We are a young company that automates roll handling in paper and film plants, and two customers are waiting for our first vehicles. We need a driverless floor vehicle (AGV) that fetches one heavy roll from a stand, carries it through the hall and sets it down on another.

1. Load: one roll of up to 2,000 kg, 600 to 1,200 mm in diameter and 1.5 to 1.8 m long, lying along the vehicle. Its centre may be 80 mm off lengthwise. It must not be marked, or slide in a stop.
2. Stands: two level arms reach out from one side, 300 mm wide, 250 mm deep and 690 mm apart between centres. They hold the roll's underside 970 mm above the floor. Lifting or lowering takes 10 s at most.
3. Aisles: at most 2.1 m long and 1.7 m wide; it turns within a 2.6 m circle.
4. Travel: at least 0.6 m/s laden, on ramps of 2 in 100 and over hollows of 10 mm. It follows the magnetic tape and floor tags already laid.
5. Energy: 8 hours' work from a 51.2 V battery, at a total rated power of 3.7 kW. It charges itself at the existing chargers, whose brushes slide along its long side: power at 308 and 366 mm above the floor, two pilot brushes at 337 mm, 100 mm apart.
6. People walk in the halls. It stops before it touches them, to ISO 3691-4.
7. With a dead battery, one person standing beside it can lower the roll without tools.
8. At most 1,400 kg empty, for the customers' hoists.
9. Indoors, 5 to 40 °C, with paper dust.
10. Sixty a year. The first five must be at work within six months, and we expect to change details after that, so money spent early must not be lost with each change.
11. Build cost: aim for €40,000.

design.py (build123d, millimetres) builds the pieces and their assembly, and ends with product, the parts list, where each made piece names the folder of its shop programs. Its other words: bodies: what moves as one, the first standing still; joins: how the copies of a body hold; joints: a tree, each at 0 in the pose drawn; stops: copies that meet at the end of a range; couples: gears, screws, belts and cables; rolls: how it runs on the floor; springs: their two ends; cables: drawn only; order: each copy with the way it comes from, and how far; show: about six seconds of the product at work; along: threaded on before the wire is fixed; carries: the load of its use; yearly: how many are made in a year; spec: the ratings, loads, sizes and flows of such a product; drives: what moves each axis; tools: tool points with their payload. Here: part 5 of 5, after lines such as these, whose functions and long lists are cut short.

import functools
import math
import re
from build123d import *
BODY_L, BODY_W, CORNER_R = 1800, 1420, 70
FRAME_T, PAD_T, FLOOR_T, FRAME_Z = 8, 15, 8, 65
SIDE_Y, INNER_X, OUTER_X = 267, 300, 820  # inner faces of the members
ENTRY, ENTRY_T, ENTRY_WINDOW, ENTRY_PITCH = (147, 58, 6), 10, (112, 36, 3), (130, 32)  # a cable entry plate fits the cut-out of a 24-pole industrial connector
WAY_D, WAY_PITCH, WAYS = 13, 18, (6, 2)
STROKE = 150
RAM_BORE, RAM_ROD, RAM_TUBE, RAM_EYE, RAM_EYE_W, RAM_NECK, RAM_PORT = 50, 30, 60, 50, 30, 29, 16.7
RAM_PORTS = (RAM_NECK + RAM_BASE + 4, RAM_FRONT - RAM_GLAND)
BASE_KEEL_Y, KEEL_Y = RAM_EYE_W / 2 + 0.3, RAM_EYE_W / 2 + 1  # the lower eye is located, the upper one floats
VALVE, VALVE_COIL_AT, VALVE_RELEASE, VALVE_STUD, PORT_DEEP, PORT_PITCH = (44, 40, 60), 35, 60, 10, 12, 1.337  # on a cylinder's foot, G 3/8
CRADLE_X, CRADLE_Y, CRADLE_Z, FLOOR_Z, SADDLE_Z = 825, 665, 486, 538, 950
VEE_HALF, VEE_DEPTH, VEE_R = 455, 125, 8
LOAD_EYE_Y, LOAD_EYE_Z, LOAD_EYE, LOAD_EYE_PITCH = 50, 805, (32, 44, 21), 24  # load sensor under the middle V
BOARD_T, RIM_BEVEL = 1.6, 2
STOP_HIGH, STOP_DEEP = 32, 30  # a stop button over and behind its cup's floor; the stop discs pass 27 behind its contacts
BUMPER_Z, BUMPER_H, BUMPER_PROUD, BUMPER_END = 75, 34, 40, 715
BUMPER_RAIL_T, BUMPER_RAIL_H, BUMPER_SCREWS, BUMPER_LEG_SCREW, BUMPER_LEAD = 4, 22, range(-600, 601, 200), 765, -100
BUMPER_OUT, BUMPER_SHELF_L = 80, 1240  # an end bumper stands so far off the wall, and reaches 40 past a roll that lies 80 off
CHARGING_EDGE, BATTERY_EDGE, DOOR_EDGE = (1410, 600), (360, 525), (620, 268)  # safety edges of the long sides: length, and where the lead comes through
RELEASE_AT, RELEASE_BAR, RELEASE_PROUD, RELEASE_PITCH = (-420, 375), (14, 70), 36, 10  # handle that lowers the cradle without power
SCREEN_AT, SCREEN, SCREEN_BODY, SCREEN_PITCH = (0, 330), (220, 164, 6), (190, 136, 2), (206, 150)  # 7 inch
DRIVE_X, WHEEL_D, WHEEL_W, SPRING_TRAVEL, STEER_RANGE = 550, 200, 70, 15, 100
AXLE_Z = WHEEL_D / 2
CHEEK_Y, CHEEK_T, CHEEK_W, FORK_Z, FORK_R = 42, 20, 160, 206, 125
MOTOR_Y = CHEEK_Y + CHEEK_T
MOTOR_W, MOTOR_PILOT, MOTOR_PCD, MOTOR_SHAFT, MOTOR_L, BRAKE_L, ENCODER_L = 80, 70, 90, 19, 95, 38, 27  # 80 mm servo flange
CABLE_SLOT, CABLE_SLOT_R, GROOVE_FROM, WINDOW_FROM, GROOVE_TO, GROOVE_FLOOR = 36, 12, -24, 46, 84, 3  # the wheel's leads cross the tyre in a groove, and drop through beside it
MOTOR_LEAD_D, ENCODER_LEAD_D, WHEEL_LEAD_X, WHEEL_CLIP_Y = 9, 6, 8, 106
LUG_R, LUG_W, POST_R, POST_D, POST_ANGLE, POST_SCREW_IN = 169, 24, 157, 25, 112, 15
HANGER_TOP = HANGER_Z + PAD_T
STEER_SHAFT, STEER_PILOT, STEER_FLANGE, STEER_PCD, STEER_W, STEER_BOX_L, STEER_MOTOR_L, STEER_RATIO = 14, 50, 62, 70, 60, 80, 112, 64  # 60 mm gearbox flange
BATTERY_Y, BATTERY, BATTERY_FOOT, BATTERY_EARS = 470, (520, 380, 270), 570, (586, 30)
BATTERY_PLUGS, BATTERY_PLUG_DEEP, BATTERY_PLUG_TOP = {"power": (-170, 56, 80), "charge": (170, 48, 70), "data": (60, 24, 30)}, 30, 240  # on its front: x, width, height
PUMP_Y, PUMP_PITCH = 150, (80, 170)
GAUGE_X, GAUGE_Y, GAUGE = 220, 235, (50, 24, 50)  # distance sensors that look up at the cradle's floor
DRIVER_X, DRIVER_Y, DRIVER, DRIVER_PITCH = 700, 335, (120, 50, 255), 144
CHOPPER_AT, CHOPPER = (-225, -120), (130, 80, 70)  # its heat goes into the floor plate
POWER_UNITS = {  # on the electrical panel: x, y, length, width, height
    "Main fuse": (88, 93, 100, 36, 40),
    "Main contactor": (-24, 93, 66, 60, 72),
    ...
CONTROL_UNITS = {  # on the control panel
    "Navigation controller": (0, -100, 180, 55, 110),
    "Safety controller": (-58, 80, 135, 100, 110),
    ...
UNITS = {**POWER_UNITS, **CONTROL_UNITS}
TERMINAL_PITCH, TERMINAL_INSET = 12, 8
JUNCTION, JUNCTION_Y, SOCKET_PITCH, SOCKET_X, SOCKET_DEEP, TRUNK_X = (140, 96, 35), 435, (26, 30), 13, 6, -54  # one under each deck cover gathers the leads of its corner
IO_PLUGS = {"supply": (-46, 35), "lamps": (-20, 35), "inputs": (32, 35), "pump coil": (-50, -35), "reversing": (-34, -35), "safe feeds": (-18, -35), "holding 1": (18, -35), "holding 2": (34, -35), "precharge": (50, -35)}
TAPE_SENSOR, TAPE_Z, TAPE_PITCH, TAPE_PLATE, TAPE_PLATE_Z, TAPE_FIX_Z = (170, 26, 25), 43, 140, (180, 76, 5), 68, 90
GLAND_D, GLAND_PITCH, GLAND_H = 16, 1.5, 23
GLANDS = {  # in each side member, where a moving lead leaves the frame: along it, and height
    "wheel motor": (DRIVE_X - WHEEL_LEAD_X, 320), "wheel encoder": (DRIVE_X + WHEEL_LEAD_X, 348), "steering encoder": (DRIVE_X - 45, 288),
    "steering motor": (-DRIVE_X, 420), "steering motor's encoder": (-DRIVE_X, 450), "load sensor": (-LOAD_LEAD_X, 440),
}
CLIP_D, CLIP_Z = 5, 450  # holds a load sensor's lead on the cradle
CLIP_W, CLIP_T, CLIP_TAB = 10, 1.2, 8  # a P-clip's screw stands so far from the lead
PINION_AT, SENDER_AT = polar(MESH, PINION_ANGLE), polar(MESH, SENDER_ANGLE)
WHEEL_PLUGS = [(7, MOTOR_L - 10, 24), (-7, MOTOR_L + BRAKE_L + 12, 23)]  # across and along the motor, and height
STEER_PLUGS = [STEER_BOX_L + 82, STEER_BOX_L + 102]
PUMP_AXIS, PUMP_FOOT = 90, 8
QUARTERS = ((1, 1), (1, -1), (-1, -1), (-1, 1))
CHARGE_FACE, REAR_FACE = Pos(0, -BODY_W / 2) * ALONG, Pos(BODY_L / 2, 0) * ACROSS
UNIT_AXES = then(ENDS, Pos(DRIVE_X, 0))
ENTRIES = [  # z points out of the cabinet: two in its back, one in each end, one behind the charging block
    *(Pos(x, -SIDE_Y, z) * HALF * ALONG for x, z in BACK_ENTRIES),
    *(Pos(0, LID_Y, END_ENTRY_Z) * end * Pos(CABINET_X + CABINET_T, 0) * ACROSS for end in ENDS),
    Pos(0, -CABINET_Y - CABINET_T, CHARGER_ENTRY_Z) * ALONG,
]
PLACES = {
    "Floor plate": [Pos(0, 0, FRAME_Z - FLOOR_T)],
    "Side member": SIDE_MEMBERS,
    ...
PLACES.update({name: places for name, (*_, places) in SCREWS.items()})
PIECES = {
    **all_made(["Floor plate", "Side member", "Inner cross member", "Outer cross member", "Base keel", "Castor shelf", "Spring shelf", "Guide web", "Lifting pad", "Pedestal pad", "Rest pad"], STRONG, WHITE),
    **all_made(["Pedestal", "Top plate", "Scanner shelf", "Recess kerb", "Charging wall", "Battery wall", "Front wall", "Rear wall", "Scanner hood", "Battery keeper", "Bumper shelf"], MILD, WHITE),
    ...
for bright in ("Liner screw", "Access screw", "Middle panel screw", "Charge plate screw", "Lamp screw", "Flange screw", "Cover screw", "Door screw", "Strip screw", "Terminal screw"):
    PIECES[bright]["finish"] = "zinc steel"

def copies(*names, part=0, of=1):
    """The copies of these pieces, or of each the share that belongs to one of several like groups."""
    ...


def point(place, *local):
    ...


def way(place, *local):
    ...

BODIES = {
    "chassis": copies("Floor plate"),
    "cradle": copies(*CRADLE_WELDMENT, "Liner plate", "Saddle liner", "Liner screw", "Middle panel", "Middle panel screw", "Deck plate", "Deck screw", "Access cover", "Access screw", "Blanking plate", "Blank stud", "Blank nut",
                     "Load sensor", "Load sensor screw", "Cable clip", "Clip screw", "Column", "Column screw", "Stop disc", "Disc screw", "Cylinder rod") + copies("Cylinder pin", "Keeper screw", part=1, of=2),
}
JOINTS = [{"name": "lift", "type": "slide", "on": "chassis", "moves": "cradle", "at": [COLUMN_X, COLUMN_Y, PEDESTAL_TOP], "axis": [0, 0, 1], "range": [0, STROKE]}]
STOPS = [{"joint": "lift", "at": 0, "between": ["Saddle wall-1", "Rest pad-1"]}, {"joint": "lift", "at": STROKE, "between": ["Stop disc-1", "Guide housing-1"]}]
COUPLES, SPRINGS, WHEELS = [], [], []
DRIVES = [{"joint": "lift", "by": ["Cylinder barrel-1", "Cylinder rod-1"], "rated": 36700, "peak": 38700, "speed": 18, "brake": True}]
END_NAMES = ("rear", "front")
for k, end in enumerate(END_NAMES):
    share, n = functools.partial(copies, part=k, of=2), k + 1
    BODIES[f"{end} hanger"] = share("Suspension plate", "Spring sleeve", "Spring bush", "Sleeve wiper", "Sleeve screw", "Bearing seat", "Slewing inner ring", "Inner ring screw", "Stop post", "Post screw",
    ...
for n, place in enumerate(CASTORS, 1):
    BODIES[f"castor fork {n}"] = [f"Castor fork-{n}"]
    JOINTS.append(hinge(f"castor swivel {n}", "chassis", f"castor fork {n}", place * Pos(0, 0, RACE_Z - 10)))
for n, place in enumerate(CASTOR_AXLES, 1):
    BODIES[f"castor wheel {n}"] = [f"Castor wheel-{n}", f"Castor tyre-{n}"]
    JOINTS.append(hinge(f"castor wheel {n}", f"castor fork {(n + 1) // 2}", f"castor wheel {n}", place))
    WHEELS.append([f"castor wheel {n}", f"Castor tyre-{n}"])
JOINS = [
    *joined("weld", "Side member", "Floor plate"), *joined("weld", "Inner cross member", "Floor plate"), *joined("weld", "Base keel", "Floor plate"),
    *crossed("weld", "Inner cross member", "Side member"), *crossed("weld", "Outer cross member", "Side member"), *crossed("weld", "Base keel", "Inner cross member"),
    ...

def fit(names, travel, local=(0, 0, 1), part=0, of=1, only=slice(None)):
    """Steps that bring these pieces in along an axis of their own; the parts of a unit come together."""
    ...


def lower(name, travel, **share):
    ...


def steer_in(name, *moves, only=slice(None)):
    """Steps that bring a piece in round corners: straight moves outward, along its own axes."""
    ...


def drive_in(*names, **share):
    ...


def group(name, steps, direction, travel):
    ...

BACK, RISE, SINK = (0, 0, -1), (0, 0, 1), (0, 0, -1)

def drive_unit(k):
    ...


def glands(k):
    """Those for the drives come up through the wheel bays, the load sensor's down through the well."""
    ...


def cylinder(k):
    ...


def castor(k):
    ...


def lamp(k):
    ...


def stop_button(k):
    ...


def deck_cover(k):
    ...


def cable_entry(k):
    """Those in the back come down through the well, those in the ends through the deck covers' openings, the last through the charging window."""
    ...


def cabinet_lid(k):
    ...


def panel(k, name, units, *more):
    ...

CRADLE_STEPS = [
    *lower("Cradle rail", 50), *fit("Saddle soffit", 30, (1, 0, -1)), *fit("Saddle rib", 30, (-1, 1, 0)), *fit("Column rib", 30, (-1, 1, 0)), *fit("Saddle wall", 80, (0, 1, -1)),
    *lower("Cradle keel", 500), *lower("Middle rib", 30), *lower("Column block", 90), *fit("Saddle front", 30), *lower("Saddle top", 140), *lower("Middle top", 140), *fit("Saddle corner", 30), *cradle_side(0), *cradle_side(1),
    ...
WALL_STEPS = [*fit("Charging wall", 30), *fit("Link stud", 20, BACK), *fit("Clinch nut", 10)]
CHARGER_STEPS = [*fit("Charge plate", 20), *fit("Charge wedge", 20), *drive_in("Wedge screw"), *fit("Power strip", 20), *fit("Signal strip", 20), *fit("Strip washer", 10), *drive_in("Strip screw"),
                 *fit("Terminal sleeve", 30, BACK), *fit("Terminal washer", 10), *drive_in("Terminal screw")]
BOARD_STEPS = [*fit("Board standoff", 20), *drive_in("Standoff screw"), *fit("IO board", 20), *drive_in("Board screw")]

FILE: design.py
ORDER = [
    {"put": copies("Floor plate")}, *lower("Side member", 50), *lower("Base keel", 50), *lower("Inner cross member", 420), *lower("Outer cross member", 420), *lower("Battery keeper", 420),
    *lower("Castor shelf", 240), *lower("Spring shelf", 110), *lower("Guide web", 220), *lower("Cabinet web", 220), *lower("Cabinet tray", 180), *lower("Cabinet end", 180),
    *lower("Pedestal", 60), *lower("Pedestal pad", 20), *lower("Lifting pad", 30), *lower("Top plate", 100), *lower("Rest pad", 20),
    *fit("Recess kerb", 60, (1, 1, 0)), *fit("Scanner shelf", 60, (1, 1, 0)), *group("charging wall", WALL_STEPS, way(CHARGE_FACE, 0, 0, 1), 30), *fit("Battery wall", 30), *fit("Front wall", 90), *fit("Rear wall", 90), *fit("Bumper shelf", 30),
    *glands(0), *glands(1), *(step for k in range(len(ENTRIES)) for step in cable_entry(k)), *fit("Eye bolt", 30), *fit("Eye plug", 20), *fit("Antenna", 25), *fit("Antenna nut", 430), *fit("Junction box", 230), *drive_in("Junction screw"),
    *fit("Tape sensor plate", 60, (0, -1, 0)), *drive_in("Tape plate screw"), *fit("Tape sensor", 30, (0, -1, 0)), *drive_in("Tape sensor screw"), *fit("Tag reader", 20), *drive_in("Reader screw"),
    *(step for k in range(2) for step in group(f"scanner {k + 1}", fit("Scanner hood", 20, part=k, of=2) + fit(["Scanner base", "Scanner head"], 90, (1, 0, 0), part=k, of=2), RISE, 40)), *fit("Scanner screw", 420),
    *steer_in("Docking link", (0, 0, -15), (25, 0, 0), (0, -360, 0)), *fit("Link nut", 15),
    *steer_in("Limit switch", (0, 0, -90), (0, -230, 0), only=slice(2)), *fit("Limit switch", 70, only=slice(2, 4)),
    *fit("Switch nut", 45, only=slice(4)), *fit("Switch nut", 45, only=slice(4, None, 2)), *steer_in("Switch nut", (0, 0, 175), (0, 25, 0), (0, 0, 255), only=slice(5, None, 2)),
    *fit("Touch screen", 45), *drive_in("Screen screw"), *fit(["Key switch", "Key switch lock"], 45), *fit(["Start button", "Start button cap"], 45), *fit("Sounder", 45),
    *fit(["Release guide", "Release handle"], 45), *fit("Panel nut", 38, only=slice(3)), *steer_in("Panel nut", (0, 0, 120), (0, -130, 0), only=slice(3, 4)),
    *fit(["Isolator", "Isolator knob"], 60), *drive_in("Isolator screw"),
    *fit("Power unit", 430), *drive_in("Pump screw"), *fit("Height sensor", 430), *drive_in("Height sensor screw"), *fit("Braking chopper", 430), *drive_in("Chopper screw"),
    *fit("Battery runner", 440, (0, 1, 0)), *drive_in("Runner screw"), *fit("Battery", 440, (0, 1, 0)), *drive_in("Battery screw"), *fit("Servo driver", 230), *drive_in("Driver screw"),
    *cylinder(0), *cylinder(1), *fit("Cylinder pin", 72, only=slice(2)), *drive_in("Keeper screw", part=0, of=2),
    *drive_unit(0), *drive_unit(1), *(castor(k) for k in range(4)), *fit("Castor screw", 260),
    *group("cradle", CRADLE_STEPS, RISE, 500), *drive_in("Flange screw"), *fit("Cylinder pin", 72, only=slice(2, 4)), *drive_in("Keeper screw", part=1, of=2),
    *steer_in("Grease nipple", (0, 0, 110), (0, 130, 0)), *(step for k in range(4) for step in deck_cover(k)),
    *fit("Middle panel", 20), *drive_in("Middle panel screw"), *fit("Access cover", 20), *drive_in("Access screw"),
    *fit("Panel spacer", 180), *panel(0, "Electrical panel", POWER_UNITS, *BOARD_STEPS), *panel(1, "Control panel", CONTROL_UNITS), *drive_in("Panel screw"),
    *cabinet_lid(0), *cabinet_lid(1), *drive_in("Lid screw"), *fit("Deck plate", 420), *drive_in("Deck screw"),
    *(step for k in range(8) for step in lamp(k)), *drive_in("Lamp screw"), *(step for k in range(4) for step in stop_button(k)), *drive_in("Cup screw"),
    *group("charging block", CHARGER_STEPS, way(CHARGE_FACE, 0, 0, 1), 30), *fit("Charge plate washer", 10), *drive_in("Charge plate screw"), *fit(["Reflector frame", "Reflector face"], 20), *drive_in("Reflector screw"),
    *fit("Bumper rail", 270), *drive_in("Rail screw"), *fit("Safety edge", 280), *fit("Charging edge", 50), *fit("Battery edge", 50), *fit("Battery door", 20), *drive_in("Door screw"), *fit("Door edge", 50),
]


# ---- Cables and hoses
#
# Cabinet: all switchgear and controls stand in it, on two panels. Each panel lies under a gasketed lid, and that under a deck plate, so that every terminal is seen
#   from above, at most 210 below the cradle's floor. Leads leave by five sealed entry plates. Its 70 W warm it by 12 K, through 1.1 m2 of steel.
# Rails
#   51.2 V, 100 A   battery's power plug - isolator - main fuse - main contactor - distributor, 25 mm2; the return goes straight to the distributor
#   51.2 V, 2.3 A   precharge unit, across the main contactor: it fills the drivers' 8 mF through 22 ohm in 0.6 s, and only then does the contactor close
#   60 V, 50 A      braking chopper, on the distributor: it takes the 725 J of a laden stop, 2.9 kW at first, when the battery is full, cold or cut off
#   51.2 V, 60 A    charging strips - both poles of the charge contactor - battery's charge plug. That lies ahead of the isolator, so the isolator kills a docked vehicle too,
#                   and the contactor drops with the 24 V
#   24 V, 12 A      control fuse 10 A, ahead of the main contactor - converter - terminal strip - a 25-core trunk to the junction box at each corner (23 cores used at most)
#                   The key switch works the converter's remote input: with the key off there is no 24 V, and both contactors are open
#   24 V, 1.0 A     a safe output of 2 A - IO board - pump contactor (60 ohm) and reversing valve (40 ohm)
#   24 V, 1.2 A     another safe output of 2 A - IO board - both holding valves (40 ohm each; 1.4 A with coils at -10 C)
#   5 V, 0.3 A      regulator on the IO board
# Drives
#   wheel motor, 2      20 A, limited to 46 A: its own servo driver, 4 mm2 from the distributor; motor lead with the brake's two cores, encoder lead
#   steering motor, 2   limited to 5.5 A: its own servo driver, 4 mm2 from the distributor; motor lead, encoder lead
#   steering encoder, 2 on the safe bus, at the wheel driver of its end
#   pump motor          32 A: the starting contactor on the power unit, 6 mm2 from the distributor
# IO board outputs: pump contactor, reversing valve (for lifting), two holding valves, precharge relay, red and green lamps, sounder
# IO board inputs: two upper and two lower limit switches, two load sensors, the safety controller's state, link charged, the chopper's fault contact
# CAN bus: navigation controller, IO board, servo drivers, tape sensors, tag reader, height sensors, docking link, battery
# Safe bus (CANopen Safety), a lead of its own: safety controller, the four servo drivers, both steering encoders
# Ethernet: a lead of its own from the switch to the navigation controller, to the safety controller, to each scanner, to the touch screen and to the wireless client
# Safety controller
#   inputs    13 of 20: the four stop buttons in series, on two channels; each scanner's two safe outputs; the start button, as a monitored reset; the mirror contacts of both
#             contactors; link charged; both lower limit switches; the charger's pilot, a test pulse that goes out by one signal strip and comes back by the other.
#             Each safety edge has an 8.2 kohm input of its own
#   outputs   7 of 12: main contactor; charge contactor; the drivers' safe torque off, on two channels; pump and reversing valve; holding valves; its state, to the IO board
#   safe bus  in: each wheel's speed and direction, each steering angle. Out: stop ramp, limited speed, brakes
#   Ethernet  in: the navigation controller's requests to dock, charge or lift, which it grants only as below. Out, by CIP Safety: the scanners' fields
#   fields    chosen by the measured speed, direction and steering angles, 0.8 m long at full speed and sideways too. They are cut back for a charger or a roll stand only on request,
#             lengthwise for a charger and sideways for a stand, and only under a limited speed of 0.08 m/s. With the cradle off its lower switches the speed is limited to 0.3 m/s
#   scanner   it orders the stop ramp over the safe bus and watches it: the motors stop 3,240 kg from 0.67 m/s in 0.28 m, with the time to react, and then the torque goes off and
#             the brakes close. If the speed leaves the ramp or the bus falls silent, torque and brakes drop at once. The spring brakes alone give 3.0 kN: 0.15 m to react
#             and 0.31 m to stop down a slope of 2 in 100, 0.46 m of the field's 0.8. It goes on when the field is clear
#   button    the same stop, and then both contactors open; only the start button clears it, and not while a mirror contact shows a welded contactor
#   edge      torque and brakes drop at once, and both contactors open: from 0.08 m/s it takes 8 mm to switch, 6 to react and 4 to stop, 18 of the edge's 36
#   charging  the contactor closes only on request, with the pilot back and both wheels standing; the drivers' torque stays off until its mirror contact shows it open again
#   lift      the cradle closes to 6 mm over the deck, so pump and valves are fed only on request, with the wheels standing and the lift's fields clear, which leave out a stand's legs
#   The IO board keeps the cylinders in step, up and down: it reads both height sensors and shuts the valve of the one that leads until the other has caught up. At 3 mm apart it shuts both.
#   Their rod ends return to the reversing valve, which drives the empty cradle down. The upper switches report the last 11 mm; the height sensors end the stroke.
#   Without power, the red handle on the battery wall lowers the cradle: its two cables open both holding valves together, the cylinders share one pressure and one regulator, and let go it stops.
#   The operator stands beside the vehicle, with nothing taken off. The cabinet is opened only while the cradle stands on its rests.
# Fixed runs are tied to the members, over edge trim in the windows; ties, trim, lugs and loose plugs aren't drawn

BEND, PULL_BEND = 4, 12  # the bend radius of a lead and of a pull cable, in diameters
HOSE_D, HOSE_BEND, HOSE_END = 14, 5.5, 90  # lift hose EN 857 2SC DN6: its bend radius in diameters, and the straight run at a fitting
RED_LEAD, BLACK_LEAD, MOTOR_LEAD, SIGNAL_LEAD = "red rubber", "black rubber", "orange rubber", "grey rubber"


def cable(diameter, finish, *runs, bend=BEND):
    """Each run is a body and the corners of the cable's way on it; between two runs it hangs free."""
    through = []
    for body, corners in runs:
        corners = [Vector(*corner) for corner in corners]
        ways = [(b - a).normalized() for a, b in zip(corners, corners[1:])]
        stations = [(corners[0], ways[0])]
        for corner, before, after in zip(corners[1:], ways, ways[1:]):
            reach = bend * diameter * math.tan(math.radians(before.get_angle(after)) / 2)
            stations += [(corner - before * reach, before), (corner + after * reach, after)]
        through += [[body, [round(v, 1) for v in at], [round(v, 3) + 0.0 for v in heading]] for at, heading in [*stations, (corners[-1], ways[-1])]]
    return {"d": diameter, "finish": finish, "through": through}


def square(start, moves, end):
    """Corners of a run along the frame. Each move names the axes that change: to a station, or without one as far as the end lies."""
    corners = [list(start)]
    for move in moves.split():
        stations = dict(re.findall(r"([xyz])(-?[\d.]*)", move))
        corners.append([float(stations[axis] or last) if axis in stations else now for axis, now, last in zip("xyz", corners[-1], end)])
    return corners


def lead(diameter, finish, start, moves, end):
    return cable(diameter, finish, ("chassis", square(start, moves, end)))


def port(name, number, *local):
    return point(PLACES[name][number - 1], *local)


def leaving(start, inside, entry, outside, end):
    """Corners of a run that leaves the cabinet. entry: the plate, and the column and row of its way."""
    plate, column, row = entry
    gate = port("Cable entry", plate, (column - (WAYS[0] + 1) / 2) * WAY_PITCH, row * WAY_PITCH / 2, ENTRY_T / 2)
    return square(start, inside, gate)[:-1] + square(gate, outside, end)[1:]


def feeder(diameter, finish, *course):
    return cable(diameter, finish, ("chassis", leaving(*course)))


def terminal(name, column, row):
    _, _, length, width, high = UNITS[name]
    return port(name, 1, (column - (length // 16 + 1) / 2) * TERMINAL_PITCH, row * (width / 2 - TERMINAL_INSET), high)


def socket(box, column, row):
    return port("Junction box", box, SOCKET_X + (column - 2.5) * SOCKET_PITCH[0], row * SOCKET_PITCH[1], JUNCTION[2] - SOCKET_DEEP)


def trunk(box):
    return port("Junction box", box, TRUNK_X, 0, JUNCTION[2] + GLAND_H)


def battery_plug(name, pole=0):
    x, width, _ = BATTERY_PLUGS[name]
    return port("Battery", 1, x + pole * width / 4, BATTERY[1] / 2 + BATTERY_PLUG_DEEP / 2, BATTERY_PLUG_TOP)


def io_plug(name):
    return port("IO board", 1, *IO_PLUGS[name], BOARD_T)


def driver_plug(number, face, high):
    """face: 1 looks to the vehicle's end, -1 to its middle."""
    i, j = QUARTERS[number - 1]
    return port("Servo driver", number, i * j * face * DRIVER[0] / 2, 0, high)


def stop_terminal(number):
    return port("Stop button contacts", number, 5, 19, 7 - STOP_DEEP)


def drive_cables(k):
    """The leads of one drive unit: each leaves the frame through a gland. Those of the wheel go down through the slewing bearing, near its axis,
    along the groove in the fork top and through their clips, so that all their slack stays above the bearing."""
    end, face, (px, py), (sx, sy) = END_NAMES[k], DRIVER_X - DRIVER[0] / 2 - DRIVE_X, PINION_AT, SENDER_AT
    run = lambda body, *corners: (body, [point(UNIT_AXES[k], *corner) for corner in corners])

    def to_gland(name, side, aside):
        x, z = abs(GLANDS[name][0]) - DRIVE_X, GLANDS[name][1]
        return run("chassis", (face, side * DRIVER_Y + aside, z), (x, side * DRIVER_Y + aside, z), (x, side * (SIDE_Y - GLAND_H), z))

    leads = []
    for diameter, finish, name, (_, plug, high) in ((MOTOR_LEAD_D, MOTOR_LEAD, "wheel motor", WHEEL_PLUGS[0]), (ENCODER_LEAD_D, SIGNAL_LEAD, "wheel encoder", WHEEL_PLUGS[1])):
        x, y = GLANDS[name][0] - DRIVE_X, MOTOR_Y + plug
        groove, clip = FORK_Z + GROOVE_FLOOR + diameter / 2 + 0.5, FORK_Z - CLIP_T - diameter / 2
        under_posts = [(x, y, clip)] if y < POST_R else [(x, FORK_R, clip), (x, FORK_R + 20, clip - 14), (x, y, clip - 14)]
        on_fork = [(x, 0, HANGER_TOP + 20), (x, 0, groove), (x, WINDOW_FROM + 8, groove), (x, GROOVE_TO - 4, clip), *under_posts, (x, y, AXLE_Z + MOTOR_W / 2 + high)]
        leads.append(cable(diameter, finish, to_gland(name, -1, 10), run(f"{end} fork", *on_fork)))
    for diameter, finish, name, plug in ((7, MOTOR_LEAD, "steering motor", STEER_PLUGS[0]), (6, SIGNAL_LEAD, "steering motor's encoder", STEER_PLUGS[1])):
        nose = py + STEER_W / 2 + 14
        leads.append(cable(diameter, finish, to_gland(name, 1, 0), run(f"{end} hanger", (px, nose + 2, HANGER_TOP + plug), (px, nose, HANGER_TOP + plug))))
    leads.append(cable(6, SIGNAL_LEAD, to_gland("steering encoder", -1, -10), run(f"{end} hanger", (sx, sy - 30, HANGER_TOP + 87), (sx, sy, HANGER_TOP + 87), (sx, sy, HANGER_TOP + 60))))
    return leads


def load_gland(number):
    return port("Cable gland", number * len(GLANDS))


def load_cable(number, to_gland):
    """Through a gland in a side member, then a hanging loop to the clip on the cradle's keel."""
    x, y, z = port("Load sensor", number, 0, -LOAD_EYE[1] / 2, LOAD_EYE[2] / 2)
    side, high, keel = math.copysign(1, y), GLANDS["load sensor"][1], KEEL_Y + PAD_T + CLIP_T + CLIP_D / 2
    fixed = to_gland[:-1] + [[x, side * (SIDE_Y - 47), high], [x, side * (SIDE_Y - 47), high - 40]]
    return cable(CLIP_D, SIGNAL_LEAD, ("chassis", fixed), ("cradle", [[x, side * keel, CLIP_Z - 60], [x, side * keel, 600], [x, y, 700], [x, y, z]]))


def release_cable(number, moves):
    """From the handle, over the battery, to the release of a holding valve."""
    handle = port("Release guide", 1, (number - 1.5) * RELEASE_PITCH, 0, -38)
    return cable(5, BLACK_LEAD, ("chassis", square(handle, moves, port("Holding valve", number, VALVE[0] / 2 + VALVE_RELEASE, 0, VALVE_COIL_AT))), bend=PULL_BEND)


def lift_hose(k):
    """From the power unit in one level U to the side of the valve on a cylinder's foot."""
    valve = port("Holding valve", k + 1, 0, (k - 0.5) * VALVE[1], VALVE[2] / 2)
    crown = valve[1] - HOSE_END - HOSE_BEND * HOSE_D
    return cable(HOSE_D, BLACK_LEAD, ("chassis", square((25 - 50 * k, PUMP_Y - 65, valve[2]), f"y{crown} x y", valve)), bend=HOSE_BEND)


CABLES = [
    *drive_cables(0), *drive_cables(1), lift_hose(0), lift_hose(1),
    release_cable(1, "y400 x100 y220 xyz305 z"), release_cable(2, "y420 x-100 y220 xyz305 z"),
    # battery, precharge and charging
    lead(10, RED_LEAD, battery_plug("power", -1), "z x-270 y590 x y", port("Isolator", 1, 0, 12, -50)),
    feeder(10, RED_LEAD, terminal("Main fuse", 6, 1), "z405 x-140 xz y", (1, 4, 1), "y480 z465 x-290 z x y", port("Isolator", 1, 0, -12, -50)),
    lead(10, RED_LEAD, terminal("Main fuse", 2, -1), "z435 xy z", terminal("Main contactor", 4, 1)),
    lead(10, RED_LEAD, terminal("Main contactor", 2, 1), "z440 xy z", terminal("Power distributor", 5, 1)),
    feeder(10, BLACK_LEAD, terminal("Power distributor", 7, 1), "z465 x z y", (1, 2, 1), "y x z", battery_plug("power", 1)),
    lead(4, RED_LEAD, terminal("Main fuse", 1, -1), "z400 xy z", terminal("Precharge unit", 3, -1)),
    lead(4, RED_LEAD, terminal("Precharge unit", 2, -1), "z385 xy z", terminal("Power distributor", 3, 1)),
    feeder(8, RED_LEAD, terminal("Charge contactor", 4, -1), "z430 x-150 xy-580z y", (5, 2, 1), "y-630 xy-650z y", port("Terminal screw", 2, 0, 0, 6)),
    feeder(8, BLACK_LEAD, terminal("Charge contactor", 2, -1), "z445 x-160 xy-575z y", (5, 1, 1), "y-650 xz y", port("Terminal screw", 1, 0, 0, 6)),
    feeder(8, RED_LEAD, terminal("Charge contactor", 4, 1), "z430 y-310 z355 x-140 xz y", (1, 4, -1), "y x z", battery_plug("charge", 1)),
    feeder(8, BLACK_LEAD, terminal("Charge contactor", 2, 1), "z435 x-140 xy-310z y", (1, 3, -1), "y420 x y z", battery_plug("charge", -1)),
    # supply of the servo drivers, the braking chopper, the pump and the converter
    feeder(10, BLACK_LEAD, terminal("Power distributor", 7, -1), "z465 y-320 x z y", (2, 2, 1), "y-240 x90y-210z y x", driver_plug(1, -1, 120)),
    feeder(10, BLACK_LEAD, terminal("Power distributor", 6, 1), "z465 y-305 x480 yz x", (3, 6, 1), "x580 x590yz x", driver_plug(2, -1, 120)),
    feeder(10, BLACK_LEAD, terminal("Power distributor", 1, 1), "z x-450y x", (4, 2, -1), "x-590 yz x", driver_plug(3, -1, 120)),
    feeder(10, BLACK_LEAD, terminal("Power distributor", 5, -1), "z450 y-320 x-80 xz y", (1, 1, 1), "y250 z300 x-130 z y x", driver_plug(4, -1, 120)),
    feeder(8, BLACK_LEAD, terminal("Power distributor", 3, -1), "z455 x-180 xy-325z y", (1, 2, -1), "y-230 x-130yz220 x z", port("Braking chopper", 1, -45, -20, CHOPPER[2])),
    feeder(10, BLACK_LEAD, terminal("Power distributor", 4, 1), "z415 y-485 x-200 xy-290z y", (1, 5, -1), "y30 x-220 y x z", port("Power unit", 1, -135, 0, PUMP_AXIS + 100)),
    lead(5, RED_LEAD, terminal("Main fuse", 1, 1), "z475 x y z", terminal("Converter", 4, 1)),
    lead(5, BLACK_LEAD, terminal("Power distributor", 1, -1), "z455 xy z", terminal("Converter", 3, 1)),
    # 24 V and signals in the cabinet
    lead(7, BLACK_LEAD, terminal("Converter", 7, -1), "z465 x210 xy z", terminal("Terminal strip", 3, -1)),
    lead(7, SIGNAL_LEAD, terminal("Terminal strip", 4, -1), "z460 xy z", terminal("Navigation controller", 4, 1)),
    lead(10, SIGNAL_LEAD, terminal("Terminal strip", 2, -1), "z475 xy z", terminal("Safety controller", 1, -1)),
    lead(4, SIGNAL_LEAD, terminal("Terminal strip", 9, 1), "z415 xy z", terminal("Wireless client", 2, -1)),
    lead(4, SIGNAL_LEAD, terminal("Terminal strip", 8, -1), "z400 xy z", terminal("Ethernet switch", 2, 1)),
    lead(6, SIGNAL_LEAD, terminal("Terminal strip", 3, 1), "z465 y-380 x-200 xyz365 z", io_plug("supply")),
    lead(5, SIGNAL_LEAD, terminal("Terminal strip", 2, 1), "z405 y z460 x z", io_plug("lamps")),
    lead(7, SIGNAL_LEAD, terminal("Terminal strip", 6, -1), "z465 x yz430 z", io_plug("inputs")),
    lead(4, SIGNAL_LEAD, io_plug("precharge"), "z390 y-460 x y z", terminal("Precharge unit", 1, -1)),
    # the safety controller: contactors, link charged, the lift's two feeds, the charger's pilot, the safe bus
    lead(4, SIGNAL_LEAD, terminal("Safety controller", 2, -1), "z460 y x-320 xz435 z", terminal("Main contactor", 4, -1)),
    lead(4, SIGNAL_LEAD, terminal("Safety controller", 6, 1), "z455 y-360 x-200 xyz420 z", terminal("Charge contactor", 3, 1)),
    lead(4, SIGNAL_LEAD, terminal("Safety controller", 1, 1), "z450 y-355 x-330 xyz380 z", terminal("Precharge unit", 3, 1)),
    lead(5, SIGNAL_LEAD, terminal("Safety controller", 4, -1), "z470 y x z", io_plug("safe feeds")),
    feeder(4, SIGNAL_LEAD, terminal("Safety controller", 2, 1), "z450 y-360 x60 xy-470z y", (5, 3, -1), "y-660 xz y", port("Terminal screw", 3, 0, 0, 6)),
    feeder(4, SIGNAL_LEAD, terminal("Safety controller", 3, 1), "z450 y-370 x z y", (5, 6, -1), "y-620 xy-630z y", port("Terminal screw", 4, 0, 0, 6)),
    feeder(6, SIGNAL_LEAD, terminal("Safety controller", 8, -1), "z470 x500 yz x", (3, 5, -1), "x790 z y x", driver_plug(2, 1, 105)),
    lead(6, SIGNAL_LEAD, driver_plug(2, 1, 75), "x860 z400 y z x", driver_plug(1, 1, 75)),
    feeder(6, SIGNAL_LEAD, terminal("Safety controller", 3, -1), "z465 y-450 x-490 yz x", (4, 1, 1), "x-800 y z x", driver_plug(3, 1, 105)),
    lead(6, SIGNAL_LEAD, driver_plug(3, 1, 75), "x-870 y x", driver_plug(4, 1, 75)),
    # Ethernet and the antenna
    lead(6, SIGNAL_LEAD, terminal("Ethernet switch", 4, -1), "z410 y z460 x z", terminal("Navigation controller", 10, -1)),
    lead(6, SIGNAL_LEAD, terminal("Ethernet switch", 1, 1), "z380 y z460 x z", terminal("Safety controller", 8, 1)),
    lead(6, SIGNAL_LEAD, terminal("Ethernet switch", 3, 1), "z380 xy z", terminal("Wireless client", 1, -1)),
    feeder(6, SIGNAL_LEAD, terminal("Ethernet switch", 5, 1), "z395 yz x", (3, 4, -1), "x860 y570 x780 y x z", port("Scanner base", 1, 0, -5, 0)),
    feeder(6, SIGNAL_LEAD, terminal("Ethernet switch", 5, -1), "z y-590 x-500 y x", (4, 6, -1), "x y z", port("Scanner base", 2, 0, -5, 0)),
    feeder(6, SIGNAL_LEAD, terminal("Ethernet switch", 4, 1), "z x490y x", (3, 3, -1), "x870 y-110 z230 x820 y x z", port("Touch screen", 1, -30, -SCREEN_BODY[1] / 2, -20)),
    feeder(4, BLACK_LEAD, terminal("Wireless client", 3, -1), "z y x", (3, 4, 1), "x560 y-395z430 x y z", port("Antenna", 1, 0, 0, -16)),
    # valves, rod-end hoses and the sensors of the middle bay
    feeder(4, SIGNAL_LEAD, io_plug("pump coil"), "z375 y-450 x-190 xy-305z y", (1, 6, 1), "y-240 xy-220z290 y z", port("Power unit", 1, -105, 0, PUMP_AXIS + 100)),
    feeder(5, SIGNAL_LEAD, io_plug("reversing"), "z375 y-460 x-190 xy-295z y", (1, 3, 1), "y-250 y-230z375 y x z", port("Power unit", 1, 0, 30, PUMP_AXIS + 110)),
    feeder(5, SIGNAL_LEAD, io_plug("holding 1"), "z400 y-300 x80 xz y", (2, 1, -1), "y-130 xy-40z y", port("Holding valve", 1, VALVE[0] / 2 + 30, -17, VALVE_COIL_AT)),
    feeder(5, SIGNAL_LEAD, io_plug("holding 2"), "z370 y-485 xy-380z y", (1, 6, -1), "y-240 xy-220z320 z y", port("Holding valve", 2, VALVE[0] / 2 + 30, 17, VALVE_COIL_AT)),
    lead(10, BLACK_LEAD, port("Cylinder barrel", 1, RAM_PORTS[1], 0, RAM_TUBE / 2 + 10), "x y z", port("Power unit", 1, 25, -35, PUMP_AXIS + 65)),
    lead(10, BLACK_LEAD, port("Cylinder barrel", 2, RAM_PORTS[1], 0, RAM_TUBE / 2 + 10), "x y z", port("Power unit", 1, -25, -35, PUMP_AXIS + 65)),
    feeder(5, SIGNAL_LEAD, terminal("Terminal strip", 6, 1), "z440 y-300 xz y", (2, 1, 1), "y-240 x120y-220z366 y280 z410 x z350 y z", battery_plug("data")),
    feeder(4, SIGNAL_LEAD, terminal("Terminal strip", 4, 1), "z400 y-465 x120 xy-285z y", (1, 1, -1), "y-240 x-140yz260 x z", port("Braking chopper", 1, -15, -20, CHOPPER[2])),
    feeder(5, SIGNAL_LEAD, terminal("Terminal strip", 5, 1), "z460 x230 xy-300z y", (2, 2, -1), "y x z", port("Tag reader", 1, 0, 0, 0)),
    feeder(4, SIGNAL_LEAD, terminal("Terminal strip", 5, -1), "z410 y-445 x230 xy-310z y", (2, 3, -1), "y-240 xy-200z260 z y", port("Height sensor", 1, 0, GAUGE[1] / 2, 25)),
    feeder(4, SIGNAL_LEAD, terminal("Terminal strip", 7, -1), "z415 y-450 x230 xy-285z y", (2, 4, -1), "y-200 z x y", port("Height sensor", 2, 0, GAUGE[1] / 2, 25)),
    load_cable(1, leaving(terminal("Terminal strip", 7, 1), "z445 y-310 x z y", (2, 4, 1), "y300 z x y", load_gland(1))),
    load_cable(2, square(terminal("Terminal strip", 8, 1), "z450 y-305 x-110 xz y", load_gland(2))),
    # junction box at the rear, on the battery side
    feeder(12, SIGNAL_LEAD, terminal("Terminal strip", 10, 1), "z430 x470 x500yz x", (3, 6, -1), "x850 y x z", trunk(1)),
    lead(4, SIGNAL_LEAD, socket(1, 4, 1), "z350 x840 y530 z y x", port("Lamp board", 8, 0, 0, 0)),
    lead(4, SIGNAL_LEAD, socket(1, 3, 1), "z350 x760 y640 z x y", port("Lamp board", 3, 0, 0, 0)),
    lead(5, SIGNAL_LEAD, socket(1, 4, 0), "z370 y480 x y z", stop_terminal(4)),
    lead(5, SIGNAL_LEAD, socket(1, 2, 1), "z380 x775 y x z", stop_terminal(2)),
    lead(7, SIGNAL_LEAD, socket(1, 3, -1), "z x800 y x", driver_plug(1, 1, 135)),
    lead(6, SIGNAL_LEAD, socket(1, 3, 0), "z410 x880 y x z", port("Scanner base", 1, 0, 5, 0)),
    lead(4, SIGNAL_LEAD, socket(1, 1, -1), "z x630 y450 x y", port("Limit switch", 1, 0, 0, 0)),
    lead(4, SIGNAL_LEAD, socket(1, 1, 1), "z400 y510 x y z", port("Limit switch", 3, 0, 0, 0)),
    lead(4, SIGNAL_LEAD, socket(1, 4, -1), "z370 x z410 y x830 z x", port("Sounder", 1, 0, 0, -38)),
    lead(4, SIGNAL_LEAD, socket(1, 2, -1), "z380 x y690 z y", port("Battery edge", 1, 0, 0, 0)),
    # junction box at the rear, on the charging side
    feeder(12, SIGNAL_LEAD, terminal("Terminal strip", 10, -1), "z430 x390yz x", (3, 1, 1), "x yz385 z", trunk(2)),
    lead(4, SIGNAL_LEAD, socket(2, 1, -1), "z x610 y-610 x y", port("Docking link", 1, 0, 50, -18)),
    lead(4, SIGNAL_LEAD, socket(2, 2, -1), "z x770 y-680 x y", port("Lamp board", 2, 0, 0, 0)),
    lead(4, SIGNAL_LEAD, socket(2, 4, -1), "z y-430 x870 y x", port("Lamp board", 7, 0, 0, 0)),
    lead(7, SIGNAL_LEAD, socket(2, 3, 1), "z x800 y x", driver_plug(2, 1, 135)),
    lead(4, SIGNAL_LEAD, socket(2, 4, 0), "z340 x840 z190 y z x", port("Safety edge", 1, BUMPER_LEAD, 0, BUMPER_RAIL_T)),
    lead(4, SIGNAL_LEAD, socket(2, 1, 1), "z318 x y-690 z y", port("Charging edge", 1, CHARGING_EDGE[1], 0, 0)),
    lead(4, SIGNAL_LEAD, socket(2, 4, 1), "z340 x z190 y z", port("Tape sensor", 1, 40, TAPE_SENSOR[1] / 2, 15)),
    lead(6, SIGNAL_LEAD, socket(2, 3, 0), "z370 x870 y-210 x820 z230 x y z", port("Touch screen", 1, -60, -SCREEN_BODY[1] / 2, -20)),
    lead(4, SIGNAL_LEAD, socket(2, 3, -1), "z370 y-420 x z410 y x830 z x", port("Key switch", 1, 0, 0, -38)),
    lead(4, SIGNAL_LEAD, socket(2, 2, 0), "z340 y-390 x870 y x830 z x", port("Start button", 1, 0, 0, -38)),

    # junction box at the front, on the charging side
    feeder(12, SIGNAL_LEAD, terminal("Terminal strip", 1, 1), "z465 x-470 x-500yz x", (4, 3, -1), "x-590 xy z", trunk(3)),
    lead(4, SIGNAL_LEAD, socket(3, 3, 1), "z340 y-510 z x-770 y-650 x y", port("Lamp board", 1, 0, 0, 0)),
    lead(4, SIGNAL_LEAD, socket(3, 4, 1), "z340 y-430 z y x", port("Lamp board", 6, 0, 0, 0)),
    lead(5, SIGNAL_LEAD, socket(3, 2, 1), "z380 x-760 y x z", stop_terminal(1)),
    lead(7, SIGNAL_LEAD, socket(3, 3, -1), "z x-800 y x", driver_plug(3, 1, 135)),
    lead(6, SIGNAL_LEAD, socket(3, 3, 0), "z420 x-880 y x z", port("Scanner base", 2, 0, 5, 0)),
    lead(4, SIGNAL_LEAD, socket(3, 1, -1), "z x-630 y-450 x y", port("Limit switch", 2, 0, 0, 0)),
    lead(4, SIGNAL_LEAD, socket(3, 1, 1), "z330 x-610 y x z", port("Limit switch", 4, 0, 0, 0)),
    # junction box at the front, on the battery side
    feeder(12, SIGNAL_LEAD, terminal("Terminal strip", 1, -1), "z450 x-150 y-365 xy-300z y", (1, 5, 1), "y x z", trunk(4)),
    lead(4, SIGNAL_LEAD, socket(4, 3, -1), "z x-770 y680 x y", port("Lamp board", 4, 0, 0, 0)),
    lead(4, SIGNAL_LEAD, socket(4, 4, -1), "z y430 x-870 y x", port("Lamp board", 5, 0, 0, 0)),
    lead(5, SIGNAL_LEAD, socket(4, 2, -1), "z350 y510 x-760 y x z", stop_terminal(3)),
    lead(7, SIGNAL_LEAD, socket(4, 3, 1), "z x-800 y x", driver_plug(4, 1, 135)),
    lead(4, SIGNAL_LEAD, socket(4, 4, 0), "z340 x-840 z190 y z x", port("Safety edge", 2, BUMPER_LEAD, 0, BUMPER_RAIL_T)),
    lead(4, SIGNAL_LEAD, socket(4, 1, 1), "z350 x y690 z y", port("Battery edge", 2, 0, 0, 0)),
    lead(4, SIGNAL_LEAD, socket(4, 1, -1), "z318 x-500 y645 x y680 z y", port("Door edge", 1, DOOR_EDGE[1], 0, 0)),
    lead(4, SIGNAL_LEAD, socket(4, 4, 1), "z340 x z190 y z", port("Tape sensor", 2, 40, TAPE_SENSOR[1] / 2, 15)),
]


product = {
    "name": "Roll-carrying automated guided vehicle, 2 t",
    "yearly": 60,
    "pieces": PIECES,
    "bodies": BODIES,
    "joins": JOINS,
    "joints": JOINTS,
    "stops": STOPS,
    "couples": COUPLES,
    "springs": SPRINGS,
    "drives": DRIVES,
    "rolls": {"along": [1, 0, 0], "wheels": WHEELS},
    "tools": [{"on": "Middle top-1", "at": [0, 0, SADDLE_Z - VEE_DEPTH], "payload_kg": 2000}],
    "carries": [{"on": copies("Saddle liner"), "newtons": 19620}],
    "cables": CABLES,
    "order": ORDER,
    "show": [
        {"move": {"roll": 700}, "seconds": 1.5},
        {"move": {"lift": STROKE}, "seconds": 1.5},
        {"move": {"rear steering": 90, "front steering": 90, **{f"castor swivel {n}": 90 for n in range(1, 5)}}, "seconds": 1},
        {"move": {"rear steering": 0, "front steering": 0, **{f"castor swivel {n}": 180 for n in range(1, 5)}}, "seconds": 1},
        {"move": {"roll": 0}, "seconds": 1.5},
        {"move": {"lift": 0}, "seconds": 1.5},
    ],
    "spec": {"grams": 1240000, "size": [BODY_L + 2 * (BUMPER_OUT + BUMPER_PROUD), None, SADDLE_Z], "volts": 51.2, "watts": 3700, "run_hours": 8},
}
